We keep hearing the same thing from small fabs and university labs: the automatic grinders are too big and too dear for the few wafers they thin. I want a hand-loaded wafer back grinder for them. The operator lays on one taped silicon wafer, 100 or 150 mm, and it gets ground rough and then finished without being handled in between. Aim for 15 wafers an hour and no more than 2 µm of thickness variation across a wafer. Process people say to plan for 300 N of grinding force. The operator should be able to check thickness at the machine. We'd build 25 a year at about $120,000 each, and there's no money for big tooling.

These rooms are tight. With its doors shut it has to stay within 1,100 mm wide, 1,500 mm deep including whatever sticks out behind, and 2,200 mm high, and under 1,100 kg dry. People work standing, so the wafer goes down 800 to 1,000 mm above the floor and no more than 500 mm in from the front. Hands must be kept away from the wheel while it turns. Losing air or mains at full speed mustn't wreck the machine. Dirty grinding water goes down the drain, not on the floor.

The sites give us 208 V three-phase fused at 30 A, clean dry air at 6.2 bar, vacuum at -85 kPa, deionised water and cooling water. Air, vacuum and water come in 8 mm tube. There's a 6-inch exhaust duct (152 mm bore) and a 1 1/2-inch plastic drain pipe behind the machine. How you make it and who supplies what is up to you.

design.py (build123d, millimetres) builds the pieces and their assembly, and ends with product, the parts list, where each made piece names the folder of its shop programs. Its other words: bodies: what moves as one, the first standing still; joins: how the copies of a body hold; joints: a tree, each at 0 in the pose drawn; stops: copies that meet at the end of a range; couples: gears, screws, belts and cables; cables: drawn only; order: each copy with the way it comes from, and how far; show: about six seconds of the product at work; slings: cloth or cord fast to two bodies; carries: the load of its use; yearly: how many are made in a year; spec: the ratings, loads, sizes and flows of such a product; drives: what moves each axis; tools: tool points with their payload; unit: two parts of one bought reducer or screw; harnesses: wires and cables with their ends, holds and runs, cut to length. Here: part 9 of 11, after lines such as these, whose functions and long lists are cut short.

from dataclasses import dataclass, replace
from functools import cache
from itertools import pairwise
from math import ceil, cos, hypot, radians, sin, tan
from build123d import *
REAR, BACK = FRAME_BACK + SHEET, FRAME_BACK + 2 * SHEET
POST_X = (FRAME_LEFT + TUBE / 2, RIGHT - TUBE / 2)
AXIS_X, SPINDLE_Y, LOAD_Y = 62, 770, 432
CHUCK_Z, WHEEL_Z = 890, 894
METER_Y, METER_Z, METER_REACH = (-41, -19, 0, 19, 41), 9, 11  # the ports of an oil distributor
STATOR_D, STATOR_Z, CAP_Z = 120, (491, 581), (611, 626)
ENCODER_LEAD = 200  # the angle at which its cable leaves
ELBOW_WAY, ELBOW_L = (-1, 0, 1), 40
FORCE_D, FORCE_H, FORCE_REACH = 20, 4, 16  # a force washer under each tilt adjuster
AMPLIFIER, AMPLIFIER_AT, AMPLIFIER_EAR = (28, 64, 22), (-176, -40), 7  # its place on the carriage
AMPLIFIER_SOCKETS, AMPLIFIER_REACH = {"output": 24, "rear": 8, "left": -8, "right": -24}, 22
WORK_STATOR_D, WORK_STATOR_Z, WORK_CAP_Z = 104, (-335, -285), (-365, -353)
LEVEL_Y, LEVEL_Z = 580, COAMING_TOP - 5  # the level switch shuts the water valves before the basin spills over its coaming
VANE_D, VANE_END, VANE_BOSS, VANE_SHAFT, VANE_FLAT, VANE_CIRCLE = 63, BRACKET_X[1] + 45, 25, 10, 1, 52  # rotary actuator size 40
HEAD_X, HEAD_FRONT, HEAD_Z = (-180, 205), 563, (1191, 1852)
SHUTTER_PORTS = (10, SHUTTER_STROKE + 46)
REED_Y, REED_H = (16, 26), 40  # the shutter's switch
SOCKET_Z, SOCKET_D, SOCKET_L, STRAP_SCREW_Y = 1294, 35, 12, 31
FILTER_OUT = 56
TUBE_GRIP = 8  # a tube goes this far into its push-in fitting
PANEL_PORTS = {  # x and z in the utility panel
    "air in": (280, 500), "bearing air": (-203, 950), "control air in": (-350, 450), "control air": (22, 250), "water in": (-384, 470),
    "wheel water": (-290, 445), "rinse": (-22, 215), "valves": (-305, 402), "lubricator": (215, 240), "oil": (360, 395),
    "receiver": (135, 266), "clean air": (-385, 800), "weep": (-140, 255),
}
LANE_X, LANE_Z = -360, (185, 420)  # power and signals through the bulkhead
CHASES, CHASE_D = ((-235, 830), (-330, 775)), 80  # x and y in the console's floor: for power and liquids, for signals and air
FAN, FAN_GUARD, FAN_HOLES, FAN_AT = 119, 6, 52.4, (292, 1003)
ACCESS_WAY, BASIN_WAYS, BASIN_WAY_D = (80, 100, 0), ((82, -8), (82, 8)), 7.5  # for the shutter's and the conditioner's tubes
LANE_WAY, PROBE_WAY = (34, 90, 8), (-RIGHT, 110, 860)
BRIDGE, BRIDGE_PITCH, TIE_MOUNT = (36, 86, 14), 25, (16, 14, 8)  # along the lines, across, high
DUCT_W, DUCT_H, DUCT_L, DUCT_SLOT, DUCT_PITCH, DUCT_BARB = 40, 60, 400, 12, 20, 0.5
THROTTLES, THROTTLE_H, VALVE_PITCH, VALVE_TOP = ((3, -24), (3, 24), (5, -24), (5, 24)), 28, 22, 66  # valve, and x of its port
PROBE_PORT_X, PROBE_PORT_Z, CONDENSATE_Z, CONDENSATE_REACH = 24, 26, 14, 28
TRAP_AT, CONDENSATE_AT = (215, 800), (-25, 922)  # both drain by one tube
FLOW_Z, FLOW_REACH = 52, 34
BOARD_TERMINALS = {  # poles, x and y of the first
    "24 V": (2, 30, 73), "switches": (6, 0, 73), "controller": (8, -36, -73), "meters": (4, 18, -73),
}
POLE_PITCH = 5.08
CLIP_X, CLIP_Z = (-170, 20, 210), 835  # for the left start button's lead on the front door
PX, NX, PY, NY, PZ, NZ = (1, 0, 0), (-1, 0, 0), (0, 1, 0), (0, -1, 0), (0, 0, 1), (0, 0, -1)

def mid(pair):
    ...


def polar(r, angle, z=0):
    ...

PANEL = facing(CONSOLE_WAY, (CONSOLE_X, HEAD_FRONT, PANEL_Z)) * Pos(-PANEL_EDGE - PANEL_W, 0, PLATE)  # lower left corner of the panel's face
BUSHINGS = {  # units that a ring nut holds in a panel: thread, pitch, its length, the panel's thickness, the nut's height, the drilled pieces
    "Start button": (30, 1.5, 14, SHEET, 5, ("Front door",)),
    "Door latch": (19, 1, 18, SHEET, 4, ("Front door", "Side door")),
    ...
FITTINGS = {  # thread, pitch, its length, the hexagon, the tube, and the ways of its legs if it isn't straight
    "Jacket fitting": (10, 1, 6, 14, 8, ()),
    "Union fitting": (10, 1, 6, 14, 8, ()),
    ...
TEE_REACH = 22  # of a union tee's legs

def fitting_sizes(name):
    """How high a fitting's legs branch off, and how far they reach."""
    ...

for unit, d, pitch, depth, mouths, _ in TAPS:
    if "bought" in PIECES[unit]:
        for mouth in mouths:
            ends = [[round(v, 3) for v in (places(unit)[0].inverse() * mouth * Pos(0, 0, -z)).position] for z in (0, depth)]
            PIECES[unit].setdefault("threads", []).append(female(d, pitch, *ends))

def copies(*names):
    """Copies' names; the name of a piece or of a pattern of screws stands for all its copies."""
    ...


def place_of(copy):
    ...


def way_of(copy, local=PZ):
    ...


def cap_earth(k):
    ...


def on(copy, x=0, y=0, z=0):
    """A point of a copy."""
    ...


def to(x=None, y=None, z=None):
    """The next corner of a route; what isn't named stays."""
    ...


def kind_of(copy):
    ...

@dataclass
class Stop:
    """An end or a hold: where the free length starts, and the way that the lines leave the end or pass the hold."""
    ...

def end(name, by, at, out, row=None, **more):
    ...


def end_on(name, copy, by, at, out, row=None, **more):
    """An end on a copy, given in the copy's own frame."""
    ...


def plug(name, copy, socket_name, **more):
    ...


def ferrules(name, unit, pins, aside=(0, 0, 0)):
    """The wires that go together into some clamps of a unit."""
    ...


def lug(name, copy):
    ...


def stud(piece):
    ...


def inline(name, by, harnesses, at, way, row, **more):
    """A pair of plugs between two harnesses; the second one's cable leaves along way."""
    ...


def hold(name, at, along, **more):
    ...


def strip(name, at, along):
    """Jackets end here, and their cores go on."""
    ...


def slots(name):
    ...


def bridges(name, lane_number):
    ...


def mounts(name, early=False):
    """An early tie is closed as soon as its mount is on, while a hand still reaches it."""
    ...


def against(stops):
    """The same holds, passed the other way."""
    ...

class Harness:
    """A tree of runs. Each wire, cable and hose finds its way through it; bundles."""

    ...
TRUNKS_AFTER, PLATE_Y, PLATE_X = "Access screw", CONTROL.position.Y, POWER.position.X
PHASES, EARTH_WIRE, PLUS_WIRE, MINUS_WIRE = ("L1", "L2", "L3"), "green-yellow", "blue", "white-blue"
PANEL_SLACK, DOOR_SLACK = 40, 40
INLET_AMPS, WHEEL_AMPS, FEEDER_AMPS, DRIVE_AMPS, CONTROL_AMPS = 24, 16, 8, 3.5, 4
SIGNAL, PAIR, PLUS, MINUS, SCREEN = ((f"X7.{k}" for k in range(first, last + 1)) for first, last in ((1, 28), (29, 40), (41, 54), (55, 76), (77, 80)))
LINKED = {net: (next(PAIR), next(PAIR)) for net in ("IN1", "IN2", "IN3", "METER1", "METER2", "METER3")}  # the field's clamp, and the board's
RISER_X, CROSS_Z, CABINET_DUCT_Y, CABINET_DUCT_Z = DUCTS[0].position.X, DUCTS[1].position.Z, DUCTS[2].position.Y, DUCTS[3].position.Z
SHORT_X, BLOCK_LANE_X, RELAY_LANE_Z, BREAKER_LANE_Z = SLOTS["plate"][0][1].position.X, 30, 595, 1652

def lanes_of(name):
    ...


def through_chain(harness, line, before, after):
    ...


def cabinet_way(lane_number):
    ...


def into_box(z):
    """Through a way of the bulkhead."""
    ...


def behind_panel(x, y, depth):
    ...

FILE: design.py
def lead(copy, at, out, by="lead", **more):
    return end_on(copy, copy, by, at, out, **more)


def threaded_lead(copy, at, out):
    """A unit's own cable, whose bare end is threaded through a closed way before it gets its ferrules."""
    return lead(copy, at, out, fitted_in_place=True)


def guard(k):
    """The four cores of the stop button (0) or of a door switch, in the two channels of KS1."""
    cores = []
    for channel, relay, pole in (("A", 1, k), ("B", 2, 4 + k)):
        cores += [(f"GUARD_{channel}{k}", f"X1.{pole}d" if k else f"KS1.{relay}c"),
            (f"GUARD_{channel}{k + 1}", f"X1.{pole + 1}c" if k < 4 else f"KS1.{relay}d")]
    return [(net, pin, clamp) for pin, (net, clamp) in enumerate(cores, 1)]


def sensor(net, clamp=None):
    """IEC 60947-5-2: brown on 1, blue on 3, the signal black on 4."""
    return [("+24V", 1, next(PLUS), "brown"), ("0V", 3, next(MINUS), "blue"), (net, 4, clamp or next(SIGNAL), "black")]


def in_turn(*cores):
    """Cores on pins 1, 2, 3 and so on."""
    return [(net, pin, *rest) for pin, (net, *rest) in enumerate(cores, 1)]


def straight(cores):
    """The same pin at both ends."""
    return [(net, pin, pin, *colour) for pin, (net, *colour) in enumerate(cores, 1)]


def motor_cores(axis, *more):
    return [(f"{axis}_U", "brown"), (f"{axis}_V", "black"), (f"{axis}_W", "grey"), ("PE", EARTH_WIRE), *more, ("SCREEN", "screen")]


def encoder_cores(axis):
    return [*((f"{axis}_{net}",) for net in ("5V", "0V", "A", "NA", "B", "NB", *["Z"] * (axis != "WHEEL"))), ("SCREEN", "screen")]


def encoder_lead(number):
    return lead(f"Encoder case-{number}", polar(32, ENCODER_LEAD, TIE_MOUNT[2] + 3), polar(1, ENCODER_LEAD))


def cabinet_wiring():
    mains, x = Harness("Cabinet mains", TRUNKS_AFTER), PLATE_X + 40
    switch = lead("Service switch-1", (0, 0, -9), NZ, "solder", row=PX, pitch=5)
    outlet = lead("Service outlet-1", (0, 0, -SOCKET_L), NZ, "screw", row=PX, pitch=9)
    fan, inlet = lead("Cabinet fan-1", (FAN / 2, 27, 30), PX, row=PY), end("Building", "open", on("Conduit elbow-1", 0, 28, 52), (0, -1, -1))
    mains.dress((x, 860, 1920), to(y=CABINET_DUCT_Y), to(z=CABINET_DUCT_Z))
    mains.dress((x, 640, CABINET_DUCT_Z), to(y=1030), to(x=375), to(z=fan.at.Z), fan)
    mains.dress(switch, (375, 1030, 1417))
    mains.dress(outlet, (375, 1030, SOCKET_Z))
    mains.dress((x, 970, BREAKER_LANE_Z), to(y=CABINET_DUCT_Y))
    mains.dress(stud("Power plate"), (x, CABINET_DUCT_Y, 1425), to(z=CABINET_DUCT_Z))
    link, supply = Harness("Filter link", TRUNKS_AFTER), Harness("Supply", TRUNKS_AFTER)
    link.dress((PLATE_X + 72, 990, 1630), to(y=790))
    supply.dress(inlet, on("Conduit elbow-1", z=24), to(y=1045), (PLATE_X + 62, 1000, 1880), to(y=880))
    for k, net in enumerate(PHASES, 1):
        supply.wire(net, f"Building.{k}", f"Q1.{2 * k - 1}", 6, "black", INLET_AMPS)
        link.wire(net, f"Q1.{2 * k}", f"Z1.L{k}", 6, "black", INLET_AMPS)
        for start, finish, mm2, amps in ((f"Z1.T{k}", f"Q2.{k}a", 6, INLET_AMPS), (f"Q2.{k}b", f"Q3.{k}a", 6, FEEDER_AMPS + 2),
                (f"Q2.{k}c", f"K3.{k}c", 4, WHEEL_AMPS), (f"K3.{k}a", f"U1.L{k}", 4, WHEEL_AMPS), (f"Q3.{k}c", f"X2.{k}a", 2.5, FEEDER_AMPS + 2)):
            mains.wire(net, start, finish, mm2, "black", amps)
    supply.wire("PE", "Building.4", "Q1.PE1", 6, EARTH_WIRE)
    link.wire("PE", "Q1.PE2", "Z1.PE1", 6, EARTH_WIRE)
    for wire in (
        ("L1", "X2.1b", "T1.H1", 1.5, "black", 2.4), ("L2", "X2.2b", "T1.H2", 1.5, "black", 2.4),
        ("L115", "T1.X1", "X2.4a", 1.5, "red", CONTROL_AMPS), ("N", "T1.X2", "X2.6a", 1.5, "white", CONTROL_AMPS),
        ("L115", "X2.4b", f"{switch.name}.1", 1.5, "red", 2), ("OUTLET", f"{switch.name}.2", f"{outlet.name}.1", 1.5, "red", 2),
        ("N", "X2.6b", f"{outlet.name}.3", 1.5, "white", 2), ("PE", "X2.10a", f"{outlet.name}.2", 1.5, EARTH_WIRE),
        ("L115", "X2.5a", f"{fan.name}.1", 0.5, "red", 0.15), ("N", "X2.7a", f"{fan.name}.2", 0.5, "white", 0.15),
        ("PE", "Z1.PE2", "X2.8a", 6, EARTH_WIRE), ("PE", "X2.8b", "U1.PE1", 4, EARTH_WIRE), ("PE", "X2.9a", "T1.PE", 1.5, EARTH_WIRE),
        ("PE", "X2.9b", "Power plate stud.1", 6, EARTH_WIRE),
    ):
        mains.wire(*wire)

    control, x = Harness("Cabinet control", TRUNKS_AFTER), PLATE_X + 16
    switch, jacket_end = lead("Door switch-2", (0, -22, 9), NY), strip("Cores", (x, CABINET_DUCT_Y, 1905), NZ)
    control.lay(switch, (440, 805, 1938), *mounts("cabinet roof"), (x, CABINET_DUCT_Y + 5, 1942), jacket_end)
    control.dress(jacket_end, (x, CABINET_DUCT_Y, BREAKER_LANE_Z), to(z=CABINET_DUCT_Z), to(y=970))
    control.dress((x, 975, BREAKER_LANE_Z), to(y=CABINET_DUCT_Y))
    control.field("4x0.25", switch, jacket_end, [(net, pin, f"X3.{pin}a") for net, pin, _ in guard(2)], colour="yellow")
    for pole, (net, clamp) in enumerate((("K3_COIL", "K3.4a"), ("0V", "K3.4b"), ("RESET1", "KM3.21"), ("RESET2", "KM3.22")), 5):
        control.wire(net, f"X3.{pole}a", clamp, 0.75, MINUS_WIRE if net == "0V" else PLUS_WIRE, 0.25)


def wheel_wiring(upper):
    """The head's leads end in plugs at the partition, so that the spindle comes out without them. Returns the encoder's socket."""
    motor, leads, encoder = Harness("Wheel motor", TRUNKS_AFTER), Harness("Wheel leads", TRUNKS_AFTER), Harness("Wheel encoder lead", TRUNKS_AFTER)
    top, bottom = slots("wheel motor")
    lead_plug, motor_plug = inline("Wheel plug", "M23 6", (leads, motor), (HEAD_X[0] + 15, top.at.Y, 1465), NZ, PY, fitted_in_place=True)
    inverter = ferrules("U1", "U1", ["U", "V", "W", "PE2", "SH"])
    motor.lay(inverter, *bridges("cabinet wall", 1), bridges("cabinet floor", 1)[1], cabinet_way(1), *mounts("hood motor"),
        *against([bottom]), motor_plug)
    motor.cable("4x4 screened", inverter, motor_plug, [(net, clamp, pin, colour) for (net, colour), clamp, pin in
        zip(motor_cores("WHEEL"), inverter.entry["pins"], range(1, 6))], colour="orange", amps=WHEEL_AMPS)
    x, y, _ = on("Spindle gland-1")
    winding = end("Spindle stator-1", "lead", (x, y, WHEEL_Z + STATOR_Z[1] + 18), PZ, on="Spindle stator-1")
    breakout, cap = hold("Breakout", on("Spindle gland-1", z=60), PZ), lug("Cap", cap_earth(2)[0])
    leads.lay(winding, hold("Gland", on("Spindle gland-1", z=14), PZ, by="Spindle gland-1"), breakout)
    leads.lay(cap, (15, 812, 1530), (8, 765, 1548), (x - 10, y, 1552), breakout)
    leads.lay(breakout, to(z=1760), (top.at.X, top.at.Y, 1760), top, lead_plug)
    leads.cable("3x4 screened robot", winding, lead_plug, [core for core in straight(motor_cores("WHEEL")) if core[0] != "PE"], colour="orange",
        amps=WHEEL_AMPS)
    leads.wire("PE", "Cap.1", "Wheel plug.4", 4, f"{EARTH_WIRE} flex")
    tie, = slots("wheel encoder")
    lead_plug, socket_end = inline("Encoder plug", "M12 8", (encoder, upper), (HEAD_X[0] + 30, 680, 1325), NZ, PY)
    case = encoder_lead(2)
    encoder.lay(case, *mounts("spindle cap"), (-50, 730, 1560), (tie.at.X, tie.at.Y, 1560), tie, lead_plug)
    encoder.cable("8x0.14 screened robot", case, lead_plug, straight(encoder_cores("WHEEL")), colour="green")
    return socket_end


def console_wiring(upper):
    """The panel is wired on the bench, and parts from the machine at one D-sub. Returns its socket and its nets."""
    panel, depth = Harness("Console panel", "Console panel screw"), 42
    panel_plug, socket_end = inline("Panel plug", "D-sub 25", (panel, upper), behind_panel(318, 140, 85), NZ, way_of("Console panel-1", PX))
    first_tie, second_tie = mounts("panel")
    counter, key, jog, knob = (lead(f"{name}-1", (0, 0, -back), NZ, by, row=PX, pitch=pitch) for name, back, by, pitch in (
        ("Counter", 60, "screw", 5), ("Key switch", 50, "screw", 8), ("Jog lever", 50, "solder", 3), ("Speed knob", 24, "solder", 3)))
    toggles = [lead(copy, (0, 0, -26), NZ, "solder", row=PX, pitch=5) for copy in copies("Toggle switch")]
    panel.dress(counter, behind_panel(134, 222, 75), behind_panel(134, 190, 75), behind_panel(134, 190, depth), behind_panel(134, 80, depth))
    panel.dress(behind_panel(134, 100, depth), behind_panel(185, 100, depth), first_tie, behind_panel(238, 94, depth), behind_panel(258, 94, depth),
        behind_panel(318, 94, depth), behind_panel(318, 140, depth), second_tie, behind_panel(318, 220, 14), behind_panel(318, 220, 85), panel_plug)
    for unit, back, lane_at in (*((toggle, depth, (134, None)) for toggle in toggles), (knob, depth, (None, 94)), (jog, 65, (318, None))):
        x, y, _ = (PANEL.inverse() * place_of(unit.name)).position
        panel.dress(unit, behind_panel(x, y, back), behind_panel(lane_at[0] or x, lane_at[1] or y, back))
    panel.dress(key, behind_panel(364, 70, 65), behind_panel(364, 94, depth), behind_panel(318, 94, depth))
    nets = [("+24V", key, 1), ("0V", counter, 2), *((f"TOGGLE{k}", toggle, 2) for k, toggle in enumerate(toggles, 1)), ("KEY", key, 2),
        *((f"JOG{k}", jog, k + 1) for k in range(1, 5)), ("COUNT", counter, 3), ("PRESET", counter, 4), ("KNOB_TOP", knob, 1), ("KNOB", knob, 2),
        ("0V", knob, 3), ("SCREEN", counter, 5)]
    for k, (net, unit, pin) in enumerate(nets, 1):
        panel.wire(net, f"Panel plug.{k}", f"{unit.name}.{pin}", 0.25, {"0V": MINUS_WIRE, "SCREEN": "clear"}.get(net, PLUS_WIRE), 0.05)
    for a, b in pairwise([key, jog, *toggles[:2:-1], *toggles[:3], counter]):
        panel.wire("+24V", f"{a.name}.1", f"{b.name}.1", 0.25, PLUS_WIRE, 0.05)
    return socket_end, [net for net, *_ in nets]


def field_lanes(harness, name, jacket_end):
    """From the top of the upright duct down, and along the cross duct."""
    harness.dress(jacket_end, to(z=jacket_end.at.Z - 5), to(z=CROSS_Z), to(x=-190))
    harness.dress((BLOCK_LANE_X, lanes_of(name), 560), to(z=CROSS_Z))

def upper_signals():
    """Cabinet, head and console to the control box: over the hood, down the left bay, up the box's wall and along its roof."""
    upper = Harness("Upper signals", TRUNKS_AFTER)
    cores, riser, roof = strip("Cores", (RISER_X, lanes_of("upper"), 848), NZ), slots("console signals"), bridges("box roof", -1)
    upper.lay(*riser, *bridges("console floor", -1), (CHASES[1][0], CHASES[1][1], 1063), *slots("signals down"), *slots("signals forward"),
        *bridges("upper lane", -1))
    upper.lay(*bridges("upper lane", -1), *into_box(443), to(y=185), *bridges("box wall", -1), *roof, cores)
    field_lanes(upper, "upper", cores)
    # Cabinet
    floor = bridges("cabinet floor", -1)
    upper.lay(*mounts("cabinet floor"), *floor, cabinet_way(-1), *mounts("hood signals"), (-150, 660, 1228), (-235, 668, 1235),
        (-205, 767, 1235), riser[-1])
    terminals = ferrules("X3", "X3", [f"{pole}c" for pole in range(1, 9)])
    upper.lay(terminals, to(z=1225), (290, 810, 1212), floor[0])
    upper.field("8x0.5", terminals, cores, [(net, f"{pole}c", clamp) for pole, (net, *_, clamp) in enumerate(
        [*guard(2), ("K3_COIL", "KS1.4d"), ("0V", "B3.M2"), ("RESET1", "KS1.6c"), ("RESET2", "KM1.21")], 1)], colour="yellow", amps=0.25)
    control, safety = (plug(f"U1 {name}", "Spindle inverter-1", name) for name in ("control", "safety"))
    for inverter in (control, safety):
        upper.lay(inverter, *bridges("cabinet wall", -1), (395, 585, 1255), (350, 672, 1245), floor[1])
    upper.field("8x0.14 screened", control, cores, in_turn(("SPEED", next(SIGNAL)), ("LOAD", next(SIGNAL)), ("0V", next(MINUS)), ("RUN", "X1.9c"),
        ("READY", next(SIGNAL)), ("+24V", next(PLUS)), ("0V", next(MINUS)), ("SCREEN", next(SCREEN), "screen")))
    upper.field("4x0.5", safety, cores, in_turn(("SS1", "KS1.3c"), ("STO1", "KS1.3d"), ("STO2", "KS1.4c"), ("0V", "B3.M3")), colour="yellow")
    handler, lamps = (lead(f"{name} socket-1", (0, 0, -SOCKET_L), NZ, "solder", row=PX, pitch=pitch) for name, pitch in (("Large", 2.5), ("Small", 4)))
    for socket_end in (handler, lamps):
        upper.lay(socket_end, to(y=980), (330, 925, 1215), *mounts("cabinet floor"))
    upper.field("12x0.25", handler, cores, in_turn(("+24V", "B4.P2"), ("0V", "B4.M2"), *((f"HANDLER{k}", f"B4.{k}") for k in range(1, 11))))
    upper.field("4x0.5", lamps, cores, in_turn(*((f"LAMP{k}", f"B4.{10 + k}") for k in (1, 2, 3)), ("0V", "B4.M3")), amps=0.1)
    # Head
    encoder = wheel_wiring(upper)
    upper.lay(encoder, to(z=1250), (-240, 680, 1245), (-215, 767, 1235), riser[-1])
    clamps = [*(f"KS3.{pole}{clamp}" for pole in (1, 2, 3) for clamp in "cd"), next(SCREEN)]
    upper.field("8x0.14 screened", encoder, cores,
        in_turn(*((net, clamp, *colour) for (net, *colour), clamp in zip(encoder_cores("WHEEL"), clamps))), colour="green")
    rear, above = slots("rear switch"), mounts("sensor leads")
    for k, route in ((3, [*mounts("column", early=True), (-14, 924, 1545), (-12, 924, 1598)]), (4, [(-4, 925, 1545), (-4, 925, 1600)])):
        limit = threaded_lead(f"Limit sensor-{k}", (-3, 13, 3.5), PY)
        upper.lay(limit, *route, *above)
        upper.field("3x0.14", limit, cores, sensor(f"LIMIT{k}"), colour="black")
    upper.lay(*above, (rear[0].at.X, rear[0].at.Y, 1580), rear[0], bend=60)
    door = lead("Door switch-4", (0, 22, 9), PY)
    first_tie, second_tie = mounts("top plate")
    upper.lay(door, to(x=188, z=1596), to(y=977, z=1580), first_tie, (15, 972, 1575), second_tie, (-170, 950, 1590), *rear, (-140, 850, 1255),
        (-235, 835, 1250), (-215, 767, 1225), riser[-1])
    upper.field("4x0.25", door, cores, guard(4), colour="yellow")
    shutter, ties = threaded_lead("Shutter switch-1", (0, mid(REED_Y), REED_H), PZ), slots("shutter switch")
    upper.lay(shutter, *mounts("shutter bracket"), (92, 530, 1625), to(y=610), (25, 574, 1595), *mounts("shutter switch"), (-135, 574, 1595),
        (-150, 668, 1570), ties[0], bend=30)
    upper.lay(*ties, (-145, 668, 1265), (-235, 675, 1250), (-215, 767, 1235), riser[-1])
    upper.field("4x0.25", shutter, cores, in_turn(*((f"SHUTTER_{k}", f"KS2.{clamp}") for k, clamp in enumerate(("5c", "5d", "6c", "6d"), 1))),
        colour="yellow")
    # Console; what is on the panel has the slack to be plugged before the panel is screwed on
    panel, nets = console_wiring(upper)
    upper.lay(panel, riser[-1], slack=PANEL_SLACK)
    clamps = ["B2.P2", "B2.M2", *(f"B2.{k}" for k in range(1, 14)), next(SIGNAL), next(SIGNAL), next(MINUS)]
    upper.field("18x0.25 screened", panel, cores, in_turn(*zip(nets, clamps), ("SCREEN", next(SCREEN), "screen")))
    stop = lead("Stop button-1", (0, 0, -50), NZ, "screw", row=PX, pitch=4)
    upper.lay(stop, behind_panel(364, 145, 110), behind_panel(350, 230, 130), riser[2], slack=PANEL_SLACK)
    upper.field("4x0.5", stop, cores, guard(0), colour="yellow")
    for k in (1, 2):
        keys = plug(f"Keypad-{k}", f"Keypad-{k}", "keys", keyed="numbered sleeves")
        upper.lay(keys, behind_panel(364, 240 + 99 * k, 110), riser[1], slack=PANEL_SLACK)
        upper.field("8x0.14", keys, cores, in_turn(*((f"KEYS{k}_{pin}", f"B3.{8 * k - 8 + pin}") for pin in range(1, 9))))
    for k in (1, 2, 3):
        meter = lead(f"Meter-{k}", (0, 0, -36), NZ, "screw", row=PX, pitch=12)
        x = (PANEL.inverse() * place_of(meter.name)).position.X
        upper.lay(meter, *([behind_panel(x, 575, 75), behind_panel(275, 535, 40), *mounts("meters"), behind_panel(360, 535, 20)] if k < 3 else []),
            behind_panel(350, 545, 150), riser[0])
        upper.field("2x0.25", meter, cores, in_turn((f"METER{k}", LINKED[f"METER{k}"][0]), ("0V", next(MINUS))))
    monitor, video = plug("Monitor video", "Monitor-1", "video"), plug("A1 video", "Motion controller-1", "video")
    upper.lay(monitor, behind_panel(181, 290, 225), behind_panel(310, 200, 180), riser[2], slack=PANEL_SLACK)
    upper.lay(roof[0], (-160, 150, 905), (-104, 35, 860), to(z=video.at.Z), video)
    upper.cable("coax", monitor, video, d=4, colour="black")


def base_signals():
    """Sensors, valves and the force signal of the base, along both cross rails and the left bay."""
    base = Harness("Base signals", TRUNKS_AFTER)
    cores, bay, level = strip("Cores", (RISER_X, lanes_of("base"), 848), NZ), slots("base forward"), slots("level")
    front, rear, post, roof = bridges("front rail", 1), bridges("rear rail", -1), bridges("upper lane", 1), bridges("box roof", 0)
    base.lay(*rear, (-305, 978, 350), (-335, 1012, 384), to(x=-386), bay[0], (-358, 900, 384), to(y=790), *bay[1:], *post)
    base.lay(*front, (-250, 358, 345), (-310, 362, 395), to(x=-372), *post, *into_box(395), to(y=160), *bridges("box wall", 0), *roof, cores)
    base.lay(*level, (-355, 495, 500), (-358, 470, 400), bay[-1])
    field_lanes(base, "base", cores)
    deck = mounts("bed deck", early=True)
    for k, tie, corners, joins in ((1, deck[0], [(-300, 325, 665), (-380, 490, 690)], level[1]),
            (2, deck[1], [(-300, 830, 662), (-350, 790, 390)], bay[1])):
        limit = lead(f"Limit sensor-{k}", (-6, 0, 3.5), NX)
        base.lay(limit, tie, *corners, joins)
        base.field("3x0.14", limit, cores, sensor(f"LIMIT{k}"), colour="black")
    gather = hold("Pressure switches", (145, 395, 310), NY)
    base.lay(gather, (145, 354, 335), front[1])
    for k in (1, 2, 3):
        switch = plug(f"Pressure switch-{k}", f"Pressure switch-{k}", "signal", keyed="numbered sleeves")
        base.lay(switch, to(z=gather.at.Z), gather)
        base.field("3x0.25", switch, cores, sensor(f"IN{k}", LINKED[f"IN{k}"][0]), colour="black")
    for k, corners in ((1, [(-310, 950, 370), (-340, 1012, 384), to(x=-386), bay[0]]), (2, [(-195, 962, 300), (-195, 975, 345), rear[2]])):
        switch = plug(f"Flow switch-{k}", f"Flow switch-{k}", "signal", keyed="numbered sleeves")
        base.lay(switch, *corners)
        base.field("3x0.25", switch, cores, sensor(f"FLOW{k}"), colour="black")
    leak, float_switch = lead("Leak sensor-1", (0, 0, 16), PZ), plug("Level switch-1", "Level switch-1", "signal")
    base.lay(leak, to(z=300), (260, 352, 345), front[0])
    base.lay(float_switch, (-380, 510, LEVEL_Z), level[0])
    base.field("3x0.14", leak, cores, sensor("LEAK"), colour="black")
    base.field("3x0.25", float_switch, cores, sensor("LEVEL"), colour="black")
    manifold, drain = plug("Valve manifold-1", "Valve manifold-1", "coils"), plug("Condensate drain-1", "Condensate drain-1", "coil")
    base.lay(manifold, to(y=375), (250, 365, 290), (250, 352, 345), front[0])
    base.lay(drain, (5, 935, 345), rear[1])
    base.field("10x0.25", manifold, cores, [*in_turn(*((f"VALVE{k}", "X1.10c" if k == 5 else f"B1.{k}") for k in range(1, 9))), ("0V", 15, "B1.M2")])
    base.field("2x0.25", drain, cores, [("DRAIN", 1, "B1.11", "brown"), ("0V", 3, "B1.M5", "blue")], colour="black", amps=0.17)
    x, z = PANEL_PORTS["valves"]
    for k, side, route in ((1, -2.5, [(-325, REAR + 8, 470), (x - 6, REAR + 32, z + 26)]),
            (2, 2.5, [(-118, REAR + 3, 420), *slots("valve lead"), (-275, REAR + 22, 415)])):
        valve = plug(f"Water valve-{k}", f"Water valve-{k}", "coil", keyed="numbered sleeves")
        base.lay(valve, on(valve.name, -76, 24, 36), *route, (x + side, REAR + 28, z), to(y=1030), (-386, 1012, 384), bay[0], bend=30)
        base.field("2x0.25", valve, cores, [(f"WATER{k}", 1, f"B1.{8 + k}", "brown"), ("0V", 3, f"B1.M{2 + k}", "blue")], colour="black", amps=0.35)
    oil = threaded_lead("Lubricator pump-1", (-28, 25, 163), NX)
    base.lay(oil, *from_lubricator(3), (205, 978, 345), rear[0], bend=30)
    base.field("2x0.25", oil, cores, in_turn(("+24V", "B5.P2", "brown"), ("OIL_LOW", "B5.6", "blue")), colour="black")
    front_door, side_door = lead("Door switch-1", (0, 22, 9), PY), lead("Door switch-3", (0, -22, 9), NY)
    base.lay(front_door, to(z=750), (-362, 160, 745), bridges("box wall", 0)[1])
    base.lay(side_door, *mounts("side switch"), (340, 352, 345), front[0])
    base.field("4x0.25", front_door, cores, guard(1), colour="yellow")
    base.field("4x0.25", side_door, cores, guard(3), colour="yellow")
    force = amplifier_plug("output", "M8 4", after=copies("Amplifier screw")[-1])
    through_chain(base, "force", [force, (-17, 428, force.at.Z), to(z=520), (30, 485, 480), slots("tow")[0], (42, 460, 335), (40, 465, 302)],
        [*bridges("tray", -1), (37, 400, 152), (-40, 365, 330), front[2]])
    base.field("4x0.14 screened robot", force, cores, [("+24V", 1, next(PLUS), "brown"), ("FORCE", 2, next(SIGNAL), "white"),
        ("0V", 3, next(MINUS), "blue"), ("0V", 4, next(MINUS), "black")], colour="black")


def amplifier_plug(name, by, **more):
    return end_on(f"Amplifier {name}", "Charge amplifier-1", by, (AMPLIFIER_REACH, AMPLIFIER_SOCKETS[name], AMPLIFIER[2] / 2), PX, PY,
        keyed="numbered sleeves", **more)


def from_lubricator(aside):
    x, z = PANEL_PORTS["lubricator"]
    return [to(x=x + aside), to(y=REAR + 30, z=z), to(y=965)]


def force_leads():
    ties = mounts("force leads")
    for k, name, route in ((1, "rear", [(AXIS_X, 548, 752), to(x=30), (5, 515, 752), (-46, 510, 756), ties[0], (-46, 400, 754)]),
            (2, "left", [(-18, 338, 753), (-55, 345, 758), (-58, 384, 761)]), (3, "right", [(145, 335, 754), (130, 324, 755), ties[1], (-62, 324, 757),
            (-62, 368, 761)])):
        harness = Harness(f"Force lead {k}", "Tilt pin")
        washer, amplifier = lead(f"Force washer-{k}", (FORCE_REACH, 0, FORCE_H / 2), PX), amplifier_plug(name, "SMA")
        harness.lay(washer, *route, amplifier)
        harness.cable("low-noise coax", washer, amplifier, d=2, colour="green")


def drive_cables():
    """Screened motor and encoder cables; the chuck's part at plugs under the work spindle, so that it lifts out."""
    drives = Harness("Drives", TRUNKS_AFTER)
    riser, down, post, floor = slots("console drives"), slots("drives down"), bridges("lower lane", -1), bridges("box floor", -1)
    front, tray = bridges("front rail", -1)[2], bridges("tray", 0)
    drives.lay(*riser, (-222, 812, 1040), (-230, 815, 965), (-384, 825, 965), *down, *slots("drives forward"), *post, *into_box(205), to(y=120),
        (-350, 115, 58), *floor)
    drives.lay(*tray, (AXIS_X, 400, 156), (-60, 365, 285), front, (-230, 358, 295), (-300, 362, 205), to(x=-373), *post)
    for axis, motor, drive, tie, corners, joins in (
        ("CARRIAGE", "Carriage motor case-1", "Servo drive-1", floor[1], [(-345, 985, 715), (-352, 840, 640)], down[3]),
        ("FEED", "Feed motor case-1", "Servo drive-2", floor[1], [(-140, 845, 1785), (-240, 815, 1765)], riser[0]),
    ):
        brake = [("BRAKE", "red"), ("0V", "blue")] * (axis == "FEED")
        for name, there, kind, cores, amps in (("power", "motor", f"{4 + len(brake)}x0.75 screened", motor_cores(axis, *brake), 2.8),
                ("encoder", "encoder", "8x0.14 screened", encoder_cores(axis), 0.15)):
            start = plug(f"{axis} {name}", motor, name)
            drives.lay(start, *corners, joins)
            drives.cable(kind, start, at_drive(drives, tie, drive, there), straight(cores), colour="black", amps=amps)
    x, y, _ = on("Work gland-1")
    winding = end("Work stator-1", "lead", (x, y, CHUCK_Z + WORK_STATOR_Z[0] - 13), NZ, on="Work stator-1")
    case = encoder_lead(1)
    for line, by, at, route, kind, cores, amps in (
        ("motor", "M17 7", (x, y, 430), [winding, hold("Gland", on("Work gland-1", z=14), NZ, by="Work gland-1")], "4x0.75 screened robot",
            motor_cores("CHUCK"), 2),
        ("encoder", "M12 8", (-4, 456, 430), [case, (-4, 456, case.at.Z)], "8x0.14 screened robot", encoder_cores("CHUCK"), 0.15),
    ):
        pigtail = Harness(f"Chuck {line} lead", TRUNKS_AFTER)
        lead_plug, socket_end = inline(f"Chuck {line} plug", by, (pigtail, drives), at, NZ, PY, body="carriage", fitted_in_place=line == "motor")
        pigtail.lay(*route, lead_plug)
        pigtail.cable(kind, route[0], lead_plug, straight(cores), colour="black", amps=amps)
        through_chain(drives, line, [socket_end], tray)
        drives.cable(kind, socket_end, at_drive(drives, floor[2], "Chuck drive-1", line), straight(cores), colour="black", amps=amps)
    cap, clamp = lug("Cap", cap_earth(1)[0]), ferrules("X5", "X5", ["9c"])
    through_chain(drives, "earth", [cap, (15, 384, 515), (30, 400, 305)], tray)
    drives.lay(floor[0], (-80, 150, 58), clamp)
    drives.wire("PE", "Cap.1", "X5.9c", 4, f"{EARTH_WIRE} flex")


def at_drive(harness, tie, drive, name):
    """From the box's floor up to a socket in a drive's face."""
    socket_end = plug(f"{drive} {name}", drive, name, **({"exit": NZ} if name == "encoder" else {"keyed": "coding pins"}))
    x, y, z = socket_end.at
    harness.lay(tie, *([(x, y, 60)] if name == "encoder" else [(x - 10, y - 45, 65), (x, y - 48, z)]), socket_end)
    return socket_end


def mains_trunk():
    """The feeder from the cabinet, the two 115 V cords, and the bonds of console and frame."""
    trunk = Harness("Mains trunk", TRUNKS_AFTER)
    riser, down, forward, post = slots("console mains"), slots("mains down"), slots("mains forward"), bridges("lower lane", 0)
    floor, cabinet = bridges("box floor", 1)[0], (bridges("cabinet floor", 1)[0], bridges("cabinet floor", 0)[1])
    cores = [*((net, f"{k}c", f"{k}c", colour) for k, (net, colour) in enumerate(zip((*PHASES, "L115"), ("brown", "black", "grey", "red")), 1)),
        ("N", "6c", "5c", "white"), ("PE", "8c", "6c", EARTH_WIRE)]
    source, feeder = (ferrules(unit, unit, [core[k] for core in cores]) for k, unit in ((1, "X2"), (2, "X4")))
    trunk.lay(source, to(z=1235), (350, 810, 1222), *cabinet, cabinet_way(0), *mounts("hood feeder"), (-150, 642, 1220),
        (-255, 648, 1220), (-235, 832, 1220), riser[1], (-222, 835, 1040), (-230, 840, 965), (-386, 860, 965), *down, *forward, *post,
        *into_box(180), to(y=170), (-350, 165, 58), floor, (feeder.at.X, 195, 58), feeder)
    trunk.cable("7x2.5", source, feeder, cores, colour="black", amps=FEEDER_AMPS)
    monitor, pump = plug("Monitor mains", "Monitor-1", "mains"), threaded_lead("Lubricator pump-1", (-28, 25, 172), NX)
    pump.name = "Lubricator motor"
    trunk.lay(monitor, behind_panel(131, 295, 235), riser[0], slack=PANEL_SLACK)
    trunk.lay(*riser)
    trunk.lay(pump, *from_lubricator(-2), (195, 975, 295), *bridges("rear rail", 1), bend=30)
    trunk.lay(bridges("rear rail", 1)[-1], (-345, 978, 290), (-360, 800, 225), forward[0])
    for k, load in ((1, monitor), (2, pump)):
        clamps = ferrules(f"X5 cord {k}", "X5", [f"{k + step}c" for step in (0, 3, 6)])
        trunk.lay(floor, (clamps.at.X, 195, 58), clamps)
        trunk.cable("3x0.75", load, clamps, [(net, pin, clamp, colour) for pin, (net, colour), clamp in
            zip((1, 2, 3), (("L115", "black"), ("N", "white"), ("PE", EARTH_WIRE)), clamps.entry["pins"])], colour="black", amps=0.25)
    for piece, pin, route in (("Console floor", "8c", [(-262, 880, 1050), (-250, 870, 1185), (-215, 832, 1185), riser[1]]),
            ("Front left post", "9c", [(-385, 358, 245), (-376, 358, 180), *post])):
        clamp = ferrules(f"X4 {pin}", "X4", [pin])
        trunk.lay(stud(piece), *route)
        trunk.lay(floor, (clamp.at.X, 200, 58), clamp)
        trunk.wire("PE", f"{piece} stud.1", f"{clamp.name}.{pin}", 4, EARTH_WIRE)


def board_end(name):
    """A terminal block of the interface board."""
    poles, x, y = BOARD_TERMINALS[name]
    side = 1 if y > 0 else -1
    ref, way = f"J{list(BOARD_TERMINALS).index(name) + 1}", way_of("Interface board-1", (0, side, 0))
    return Stop(ref, Vector(on("Interface board-1", x - side * POLE_PITCH * (poles - 1) / 2, y + 10 * side, 6)), Vector(way),
        {"board": "Interface board-1", "ref": ref, "out": way})


def control_plate_wiring():
    after = "Guard post"
    mains, y = Harness("Panel mains", after), lanes_of("mains")
    supply, ties = ferrules("G2", "G2", ["L", "N"]), slots("counter mains")
    mains.dress((-220, y, 252), to(x=-10), to(z=381))
    mains.dress((-345, y, 381), to(x=320))
    mains.dress(supply, (-45, supply.at.Y, supply.at.Z), (-45, PLATE_Y - 12, 892), to(x=-149), *ties[:2], (-149, PLATE_Y - 3, 640), to(x=-245),
        *ties[2:], (-245, PLATE_Y - 3, 400), (-245, y, 392), to(z=381))
    for k, net in enumerate(PHASES, 1):
        for start, finish in ((f"X4.{k}a", f"Q4.{k}c"), (f"Q4.{k}a", f"K1.{k}a"), (f"K1.{k}c", f"K2.{k}c")):
            mains.wire(net, start, finish, 1.5, "black", 6)
        for phase, clamp, terminal in ((k, "a", "L1"), (k % 3 + 1, "b", "L2")):
            mains.wire(f"L{phase}", f"K2.{phase}{clamp}", f"U{k + 1}.{terminal}", 1.5, "black", DRIVE_AMPS)
    for net, colour, feeder, first in (("L115", "red", 4, 1), ("N", "white", 5, 4)):
        mains.wire(net, f"X4.{feeder}a", f"X5.{first}a", 1.5, colour, 3)
        mains.wire(net, f"X5.{first + 1}a", f"G1.{net[0]}", 1.5, colour, 2.4)
        mains.wire(net, f"X5.{first + 2}a", f"G2.{net[0]}", 0.75, colour, 0.15)
    for start, finish, mm2 in (("X4.10a", "X5.7a", 2.5), ("X5.8a", "G1.PE", 1.5), ("X5.9a", "U2.PE", 1.5), ("X5.9b", "U3.PE", 1.5),
            ("X5.10a", "U4.PE", 1.5)):
        mains.wire("PE", start, finish, mm2, EARTH_WIRE)
    mains.wire("PE>0V", "X5.10b", "G1.M2", 1.5, EARTH_WIRE)

    low, y = Harness("Panel 24 V", after), lanes_of("24 V")
    switch, (upper, lower) = ferrules("A4", "A4", ["P", "M"]), slots("plate")
    low.dress(switch, to(y=switch.at.Y - 12), to(x=RISER_X - 15), to(y=y), (RISER_X, y, 850), to(z=CROSS_Z), to(x=SHORT_X))
    low.dress((-345, y, CROSS_Z - 18), to(x=SHORT_X))
    low.dress((-330, y, 774), to(x=-162), to(z=655), to(x=SHORT_X), to(z=560), upper, (SHORT_X, y, 455), to(z=360), lower,
        (SHORT_X, y, 240), to(z=178), to(x=-330))
    low.dress((80, y, RELAY_LANE_Z), to(x=SHORT_X))
    low.dress((BLOCK_LANE_X, y, 560), to(z=CROSS_Z))
    for name, z in (("24 V", CROSS_Z - 18), ("switches", CROSS_Z - 18), ("controller", 178), ("meters", 178)):
        block_end = board_end(name)
        low.dress(block_end, (DUCT_PITCH * round(block_end.at.X / DUCT_PITCH), y, z))
    low.wire("+24V", "G1.P", "F1.14c", 2.5, PLUS_WIRE, 6)
    low.wire("0V", "G1.M", "X6.10c", 2.5, MINUS_WIRE, 6)
    returns = (f"X6.{pole}{clamp}" for pole in range(1, 10) for clamp in "cd")
    for fuse, plus, minus, amps in (("1a", "A1.P", "A1.M", 0.85), ("2a", next(PLUS), next(MINUS), 0.4), ("3a", "KS1.1a", "KS1.1b", 0.15),
            ("4a", "KS2.1a", "KS2.1b", 0.15), ("5a", "KS3.1a", "KS3.1b", 0.15), ("6a", "B1.P1", "B1.M1", 1.2),
            *((f"{k + 5}a", f"B{k}.P1", f"B{k}.M1", 0.4) for k in range(2, 6)), ("11a", "J1.1", "J1.2", 0.2), ("12a", "A4.P", "A4.M", 0.15),
            ("13a", "U2.P", "U2.M", 0.3), ("13b", "U3.P", "U3.M", 0.6)):
        board = plus == "J1.1"
        low.wire("+24V" + ">SUPPLY" * board, f"F1.{fuse}", plus, 0.75, PLUS_WIRE, amps)
        low.wire("0V" + ">GND" * board, next(returns), minus, 0.75, MINUS_WIRE, amps)
    low.wire("+24V", "F1.14a", "KS1.2a", 0.75, PLUS_WIRE, 0.8)
    for k in (1, 2):
        low.wire(f"K{k}_COIL", f"KS1.5{'cd'[k - 1]}", f"K{k}.4a", 0.75, PLUS_WIRE, 0.25)
        low.wire("0V", next(returns), f"K{k}.4b", 0.75, MINUS_WIRE, 0.25)
    for wire in (
        ("RESET3", "KM1.22", "KM2.21"), ("RESET4", "KM2.22", "KS1.6d"), ("GUARDS_SHUT", "KS1.2b", "B5.1"), ("STOPPED", "KS3.2a", "KS2.6a"),
        ("WHEEL_STANDS", "KS3.2b", "B5.2"), ("LEFT_PRESSED", "KS2.2a", "B5.3"), ("RIGHT_PRESSED", "KS2.2b", "B5.4"),
        ("SHUTTER_DOWN", "KS2.3b", "B5.5"), ("CYCLE", "KS2.3a", next(SIGNAL)), ("RUN_ASKED", next(SIGNAL), "KS2.4a"), ("RUN", "KS2.4b", "X1.9a"),
        ("SHUTTER_ASKED", "B1.5", "KS2.5a"), ("VALVE5", "KS2.5b", "X1.10a"), ("+24V", "J2.1", "A3.C"), ("IN4", "A3.NO", "J2.2"),
        *((f"IN{k}", LINKED[f"IN{k}"][1], f"J2.{6 - k}") for k in (1, 2, 3)), *((f"METER{k}", f"J4.{k}", LINKED[f"METER{k}"][1]) for k in (1, 2, 3)),
        *((net, f"J3.{k}", next(SIGNAL)) for k, net in enumerate("OUT1 OUT2 OUT3 OUT4 SET1 SET2 SET3".split(), 1)),
    ):
        low.wire(*wire, 0.5, PLUS_WIRE, 0.05)
    for pin in ("J3.8", "J4.4"):
        low.wire("GND>0V", pin, next(MINUS), 0.5, MINUS_WIRE, 0.05)

    counter = Harness("Counter supply", after)
    counter.dress(ferrules("G2", "G2", ["P", "M"]), ferrules("A3", "A3", ["P", "M"]))
    for net, pin, colour in (("COUNTER_24V", "P", PLUS_WIRE), ("COUNTER_0V", "M", MINUS_WIRE)):
        counter.wire(net, f"G2.{pin}", f"A3.{pin}", 0.5, colour, 0.17)

    bus = Harness("Block bus", after, "twisted")
    bus.dress((-70, lanes_of("bus"), RELAY_LANE_Z - 10), to(x=BLOCK_LANE_X), to(z=CROSS_Z), to(x=RISER_X), to(z=840))
    for line, colour in (("A", "white"), ("B", "brown")):
        for before, after_it in pairwise(("A1", "B5", "B1", "B2", "B3", "B4")):
            bus.wire(f"BUS_{line}", f"{before}.{line}{'' if before == 'A1' else 2}", f"{after_it}.{line}1", 0.25, colour, 0.05)


def patch_cables():
    """The controller's plug-in cables."""
    def controller(name, **more):
        return plug(f"A1 {name}", "Motion controller-1", name, keyed="coding pins", **more)

    commands, y = Harness("Drive commands", TRUNKS_AFTER), PLATE_Y - 30
    z = CROSS_Z + DUCT_W / 2 - 6
    mouth = hold("Duct", (-180, y, z), PX)
    for name, drive in (("carriage", "Servo drive-1"), ("feed", "Servo drive-2"), ("chuck", "Chuck drive-1")):
        start, finish = controller(name, exit=NX), plug(drive, drive, "command")
        commands.lay(start, to(x=-215), (-240, 110, 480), (-235, y, z), mouth)
        commands.lay(mouth, (finish.at.X, y, z), finish, dressed=True, **{"in": "Wire duct-2"})
        commands.cable("8x0.14 screened", start, finish, straight([*((f"{name.upper()}_{net}",) for net in
            ("SET", "SET_0V", "ENABLE", "READY", "PULSE_A", "PULSE_NA", "PULSE_B", "PULSE_NB")), ("SCREEN", "screen")]), colour="beige")
    for k in (1, 2):
        ways = Harness(f"Terminal board cable {k}", TRUNKS_AFTER)
        start, finish = controller(f"ways {k}", exit=PX), plug("X7", "Terminal board-1", f"ways {k}", exit=NX, keyed="coding pins")
        ways.lay(start, finish, slack=25)
        ways.cable("25x0.14 screened", start, finish, straight((f"WAY{k}_{pin}",) for pin in range(1, 26)))
    data, start, finish = Harness("Counter data", TRUNKS_AFTER), controller("counter"), plug("A3", "Gauge counter-1", "data")
    data.lay(start, to(y=32), (-20, 45, 690), (0, 110, 650), to(y=finish.at.Y), finish)
    data.cable("4x0.14 screened", start, finish, [("TO_COUNTER", 3, 2), ("FROM_COUNTER", 2, 3), ("DATA_0V", 5, 5), ("SCREEN", 1, 1, "screen")],
        colour="beige")
    network, start, finish = Harness("Network", TRUNKS_AFTER), controller("network"), plug("A4", "Network switch-1", "network")
    network.lay(start, to(y=45), (finish.at.X, 65, finish.at.Z), finish)
    network.cable("Cat6 cable", start, finish, d=5.5, colour="beige")


def probe_cable():
    harness, probe, counter = Harness("Probe cable", TRUNKS_AFTER), lead("Probe body-1", (0, 0, 103), PZ), plug("A3", "Gauge counter-1", "probe",
        fitted_in_place=True)
    x, y, z = on("Gauge block-1", 0, 114, 24)
    harness.lay(probe, to(z=1185), (-388, 140, 1150), (-366, 185, 1085), (-362, y, z), (x - 3, y, z), to(z=PROBE_WAY[2] + 30),
        (-415, PROBE_WAY[1] + 2, PROBE_WAY[2]), to(x=-345), *bridges("box roof", 1)[:2], (counter.at.X, counter.at.Y, 921), counter)
    harness.cable("5x0.08 screened", probe, counter, straight([("PROBE_DRIVE1",), ("PROBE_DRIVE2",), ("PROBE_SENSE1",), ("PROBE_SENSE2",),
        ("SCREEN", "screen")]), colour="black", amps=0.01)


def start_buttons():
    """Along the door, and down beside its hinge in a loop that twists rather than bends."""
    harness, y = Harness("Start buttons", "Front door seal"), lanes_of("buttons")
    door, box_tie, cores = mounts("front door"), mounts("door loop"), strip("Cores", (265, 170, 400), NX)
    for k, side, route in ((1, "LEFT", [to(y=85), (-255, 60, CLIP_Z), (-225, 13, CLIP_Z), *mounts("left button"), (325, 12, CLIP_Z)]),
            (2, "RIGHT", [to(y=85), (315, 70, 850), (325, 15, 810)])):
        button_end = lead(f"Start button-{k}", (0, 0, -55), NZ, "screw", row=PX, pitch=4.5)
        harness.lay(button_end, *route, door[0])
        harness.field("4x0.25 robot", button_end, cores, in_turn(*((f"{side}_{net}", f"KS2.{2 * k - 1 + n // 2}{'cd'[n % 2]}")
            for n, net in enumerate(("MAKE1", "MAKE2", "BREAK1", "BREAK2")))), colour="yellow")
    harness.lay(*door)
    harness.lay(door[1], (300, 40, 560), (315, 105, 510), *box_tie, slack=DOOR_SLACK)
    harness.lay(*box_tie, (365, 110, 385), cores)
    harness.dress(cores, (RISER_X + 15, 170, 400), (RISER_X, y, CROSS_Z), to(x=-100))

def bonds():
    """Earth straps; those of the doors hang in a loop at the hinge."""
    for first_piece, second, after, corners, slack in (
        ("Cabinet shell", ("X2", "10c"), TRUNKS_AFTER, [(215, 862, 1222), (245, 876, 1262)], 0),
        ("Control plate", ("X5", "10c"), TRUNKS_AFTER, [(-52, 225, 120)], 0),
        ("Box floor", ("X5", "10d"), TRUNKS_AFTER, [(-52, 220, 37)], 0),
        ("Rear left post", "Utility panel", TRUNKS_AFTER, [(-385, 1000, 200), (-345, 1005, 175), (-335, 1070, 160)], 0),
        ("Front tie", "Basin", TRUNKS_AFTER, [(-225, 330, 802), (-168, 330, 820)], 0),
        ("Box shell", "Front door", "Front door seal", [(360, 105, 190), (320, 25, 190)], 40),
        ("Rear right post", "Side door", "Post sleeve", [(340, 980, 200), (385, 930, 200)], 10),
        ("Cabinet floor", "Cabinet door", "Cabinet door seal", [(425, 670, 1205), (420, 660, 1280), (460, 620, 1320)], 20),
        ("Console partition", "Rear door", "Head panel screw", [(-170, 1025, 1600), (-110, 1050, 1595), (-90, 1068, 1640)], 50),
    ):
        start, finish = stud(first_piece), stud(second) if isinstance(second, str) else ferrules(second[0], second[0], [second[1]])
        strap = Harness(f"{second if isinstance(second, str) else first_piece} bond", after)
        strap.lay(start, *corners, finish, slack=slack)
        strap.wire("PE", f"{start.name}.1", f"{finish.name}.{next(iter(finish.entry.get('pins', '1')))}", 4 if isinstance(second, str) else 6,
            f"{EARTH_WIRE} flex")


for wiring in (cabinet_wiring, control_plate_wiring, patch_cables, mains_trunk, drive_cables, upper_signals, base_signals, force_leads, probe_cable,
        start_buttons, bonds):
    wiring()


# ---------------------------------------------------------------- Harnesses: hoses

HOSE_SIZES = {4: "4x2.5", 6: "6x4", 8: "8x6", 10: "10x7"}
AIR, PILOT, WATER, VACUUM, OIL = "white", "black", "clear", "blue", "yellow"


def mouth(copy, beyond=0, leg=0):
    """Where the tube leaves a fitting."""
    name = kind_of(copy)
    knee, reach = fitting_sizes(name)
    return on(copy, *(Vector(0, 0, knee) + Vector((FITTINGS[name][5] or [PZ])[leg]) * (reach + beyond)))


def elbow_end(number, beyond=0):
    return on(f"Air elbow-{number}", *(Vector(ELBOW_WAY).normalized() * (ELBOW_L + beyond) + Vector(0, 0, 15)))


def port(copy, at, out, **more):
    return end_on(f"{copy} port {'/'.join(str(round(v)) for v in at)}", copy, "fitting", at, out, **more)


def push_in(copy, leg=0):
    at = Vector(mouth(copy, -TUBE_GRIP * (FITTINGS[kind_of(copy)][4] == 10), leg))
    return end(copy, "fitting", at, Vector(mouth(copy, 1, leg)) - at, on=copies(copy)[0])


def tee_leg(copy, way):
    return port(copy, Vector(way) * TEE_REACH, way)


def union(number):
    """The inner end of a bulkhead union."""
    return port(f"Supply union-{number}", (0, 0, -BUSHINGS["Supply union"][2]), NZ)


def side_port(copy, side):
    """The left (-1) or right (1) port of a unit in a line."""
    reach, y, z = {"Filter head": (43, FILTER_OUT, -20), "Regulator": (30, FILTER_OUT, 0), "Water valve": (34, 32, 0),
        "Flow switch": (FLOW_REACH, 0, FLOW_Z), "Condensate drain": (CONDENSATE_REACH, 0, CONDENSATE_Z)}[kind_of(copy)]
    return port(copy, (side * (reach - TUBE_GRIP * (y == FILTER_OUT)), y, z), (side, 0, 0))


def station(number, x=0):
    """A port on top of one of the manifold's eight valves."""
    return port("Valve manifold-1", (x, VALVE_PITCH * (number - 4.5), VALVE_TOP), PZ)


def throttle(number):
    return port(f"Speed controller-{number}", (0, 0, THROTTLE_H), PZ)


def metered(number, side, k, **more):
    """A port of an oil distributor."""
    return port(f"Oil distributor-{number}", (side * METER_REACH, METER_Y[k], METER_Z), (side, 0, 0), **more)


def through(name, start, finish):
    """Through a port of the utility panel, from one y to another."""
    x, z = PANEL_PORTS[name]
    return (x, start, z), to(y=finish)


def hose(harness, d, colour, start, finish):
    harness.cable(f"PU hose {HOSE_SIZES[d]}", start, finish, d=d, colour=colour)


def tube(name, d, colour, *route, after=TRUNKS_AFTER, **options):
    """A hose that runs alone."""
    harness = Harness(name, after)
    harness.lay(*route, **options)
    hose(harness, d, colour, route[0], route[-1])


def bearing_air():
    """The building's clean dry air (pressure dew point 3 C or lower), two coarse filters, regulator, non-return valve, receiver with its timed drain,
    two fine filters, air manifold, spindles."""
    tube("Air in", 8, AIR, union(7), to(y=968), to(x=280), *through("air in", 968, 1135), (422, 1135, 505), to(z=660),
        side_port("Filter head-1", 1), bend=45)
    tube("Air to regulator", 10, AIR, side_port("Filter head-2", -1), side_port("Regulator-1", 1))
    tube("Air to receiver", 10, AIR, side_port("Regulator-1", -1), to(x=105), (105, 1098, 634), *slots("receiver air"), (135, 1135, 320),
        through("receiver", 1135, 0)[0], *mounts("receiver air"), to(y=935), (135, 910, 360), (-57, 900, 362), push_in("Check valve-1"), bend=80)
    tube("Air to fine filters", 10, AIR, side_port("Filter head-5", 1), *through("bearing air", REAR + FILTER_OUT, 1000), (-325, 885, 800),
        (-325, 858, 400), push_in("Main fitting-4"), bend=100)
    tube("Clean air", 10, AIR, side_port("Filter head-6", -1), to(x=-448), to(z=830), *through("clean air", 1125, 1030), (-345, 930, 790),
        (-345, 680, 770), *slots("clean air"), (-335, 600, 520), (-320, 480, 400), (-310, 480, 149), push_in("Main fitting-3"), bend=80)
    # Inside the hood each of the wheel spindle's hoses lies in a bow that takes up the feed
    for k, colour, bow, bay in ((1, "dark grey", [(-102, 835, 1110), (-88, 888, 1072), (-105, 885, 1016)],
            [(-240, 885, 1018), (-240, 880, 885), (-360, 725, 880)]), (2, AIR, [(-104, 670, 1005), (-104, 725, 985), (-122, 755, 1016)],
            [(-255, 755, 1018), (-265, 700, 930)])):
        at, tie = Vector(elbow_end(k)), mounts("wheel air")[k - 1]
        start, finish = end("Elbow", "fitting", at, Vector(elbow_end(k, 1)) - at, on=f"Air elbow-{k}"), push_in(f"Main fitting-{k}")
        tube(f"Wheel air {k}", 10, colour, start, elbow_end(k, 36), *bow, tie, *bay, *slots(f"wheel air {k}"),
            (-315, finish.at.Y, 520), finish)
    tube("Receiver drain", 6, AIR, push_in("Air fitting-5"), to(y=CONDENSATE_AT[1]), side_port("Condensate drain-1", -1),
        after="Condensate drain screw")
    for leg, name in enumerate(("Air fitting-3", "Air fitting-2")):
        start, finish = push_in("Balance tee-1", leg), push_in(name)
        tube(f"Balance cylinder {2 - leg}", 6, AIR, start, to(x=finish.at.X), finish, bend=40)


def control_air():
    """Supply, two filters, regulator, manifold, speed controllers, actuators; the probe has a precision regulator of its own."""
    tube("Control air in", 8, AIR, union(6), to(y=962), to(x=-350), *through("control air in", 962, 1150), (-312, 1180, 600),
        (-325, 1135, 700), side_port("Filter head-4", -1), bend=60)
    tube("Control filters", 10, AIR, side_port("Filter head-4", 1), side_port("Filter head-3", -1))
    tube("Control regulator", 10, AIR, side_port("Filter head-3", 1), side_port("Regulator-2", -1))
    tube("Control air", 8, AIR, side_port("Regulator-2", 1), to(x=38), (38, 1105, 670), *slots("control air"), (22, 1125, 295),
        *through("control air", 1125, 962), (135, 945, 200), *mounts("tray"), (135, 745, 152), (230, 735, 152),
        port("Valve manifold-1", (0, 93, 18), PY), bend=50)
    tube("Control pressure", 4, AIR, port("Valve manifold-1", (-35, -40, 20), NX), port("Pressure switch-2", (0, -18, 20), NY))
    tube("Probe supply", 4, PILOT, station(1, 20), to(z=232), (297, 494, 232), push_in("Pilot fitting-4"))
    swing, ties = Harness("Conditioner air", TRUNKS_AFTER), mounts("bed side")
    swing.lay(*ties)
    for k, (x, y) in enumerate(BASIN_WAYS, 1):
        start, finish = port("Conditioner case-1", (VANE_END, y, 0), PX), throttle(k)
        swing.lay(start, on("Conditioner case-1", x, y), to(z=785), to(x=296, z=778), to(z=670), ties[0], bend=30)
        swing.lay(ties[1], (258, 555, 330), (finish.at.X, finish.at.Y, 280), finish)
        hose(swing, 4, PILOT, start, finish)


def small_tubes():
    """What runs from the console, the head and the probe to the floor tray, and the three hoses in the energy chain."""
    tubes = Harness("Base tubes", TRUNKS_AFTER)
    riser, down, front, tray = slots("console air"), slots("pilot air"), bridges("front rail", 0), bridges("tray", 1)
    tubes.lay(*riser, *bridges("console floor", 0), (-320, 752, 1055), (-335, 735, 965), *down, (-352, 650, 520), (-355, 625, 330),
        *slots("air forward"), (-385, 356, 305), *against(front))
    lines = []
    start, finish = push_in("Air fitting-4"), push_in("Branch fitting-1")
    tubes.lay(start, to(x=-100), (-172, 915, 1589), *slots("balance air"), (-135, 855, 1250), (-245, 835, 1245), (-232, 738, 1240), *riser)
    tubes.lay(down[-1], (-320, 668, 540), finish)
    lines.append((6, AIR, start, finish))
    for k, colour, route in ((1, VACUUM, [*against(front[1:2]), (100, 360, 310), (103, 420, 230), (103, 606, 182),
            port("Pressure switch-3", (6, 18, 48), PY)]), (2, AIR, [down[-1], (-322, 635, 540), push_in("Pilot fitting-1")])):
        start = port(f"Panel gauge-{k}", (0, 0, -42), NZ)
        tubes.lay(start, on(f"Panel gauge-{k}", z=-115), (-235, 745, 1270), *riser, slack=PANEL_SLACK)
        tubes.lay(*route)
        lines.append((4, colour, start, route[-1]))
    barrel_tie = hold("Barrel", on("Shutter cylinder-1", 16, 0, 170), PZ, tie="Shutter cylinder-1")
    for k, z in enumerate(SHUTTER_PORTS):
        start, finish, ties, (front_tie,) = port("Shutter cylinder-1", (22, 0, z), PX), throttle(3 + k), slots("shutter air"), mounts("shutter air")
        tubes.lay(start, to(x=93), *([(93, 545, 1622)] if k else [to(z=1410), barrel_tie, (93, 518, 1580), (93, 530, 1620)]), to(y=612),
            (25, 574, 1625), front_tie, bend=25)
        tubes.lay(front_tie, (-140, 574, 1625), (-152, 645, 1590), *ties, (-145, 648, 1265), (-232, 655, 1250), (-215, 738, 1235), *riser)
        tubes.lay(*against(front[:1]), (275, 355, 320), (finish.at.X, 480, 310), (finish.at.X, finish.at.Y, 300), finish)
        lines.append((4, PILOT, start, finish))
    start, finish = port("Probe body-1", (0, 6, 88), PY), throttle(5)
    x, y, z = on("Gauge block-1", 0, 107, 44)
    tubes.lay(start, (-405, 125, 1135), (-405, 122, 1085), (-396, 95, 1070), (-394, 62, 1070), (-436, 62, 1066), (-440, 116, 1040), (x, 130, z),
        to(y=y + 6), to(z=PROBE_WAY[2] + 25), (-415, PROBE_WAY[1] - 2, PROBE_WAY[2]), to(x=-358), *against(bridges("box wall", 1)), bend=40)
    tubes.lay(*against(bridges("box wall", 1)[:1]), (LANE_X, 140, 420), *into_box(420)[:1], *against(bridges("upper lane", 0)), (-378, 375, 420),
        (-320, 372, 320), *against(front[2:]))
    tubes.lay(*against(front[:1]), (297, 355, 320), (297, 446, 280), finish)
    lines.append((4, PILOT, start, finish))
    start, finish = push_in("Pilot fitting-2"), port("Pressure switch-1", (0, 18, 52), PY)
    tubes.lay(start, to(z=270), (-285, 400, 310), *against(front[2:]))
    tubes.lay(*against(front[1:2]), (95, 358, 310), (97, 440, 186), finish)
    lines.append((4, AIR, start, finish))
    for line, d, colour, before, after in (
        ("vacuum", 8, VACUUM, [push_in("Union fitting-1")], [(87, 478, 156), (100, 478, 280), (230, 500, 290), (250, 637, 290), station(8, 20)]),
        ("air", 6, AIR, [push_in("Air fitting-1"), to(z=520), slots("tow")[1], (70, 462, 350), (78, 465, 302)],
            [(87, 410, 156), (-50, 372, 305), front[2], (-290, 362, 318), (-295, 648, 290), push_in("Branch fitting-2")]),
        ("oil", 4, OIL, [metered(1, -1, 3, after=copies("Tilt pin")[-1]), (195, 451, 759), (142, 436, 775), to(z=520), (90, 488, 460),
            slots("tow")[2], (84, 478, 340), (85, 480, 302)],
            [(87, 470, 156), (108, 474, 255), (340, 476, 260), (350, 700, 420), (POST_X[1], 940, 570), to(y=on("Oil tee-1")[1]),
            tee_leg("Oil tee-1", NX)]),
    ):
        through_chain(tubes, line, before, tray)
        tubes.lay(*tray, *after)
        lines.append((d, colour, before[0], after[-1]))
    for line in lines:
        hose(tubes, *line)
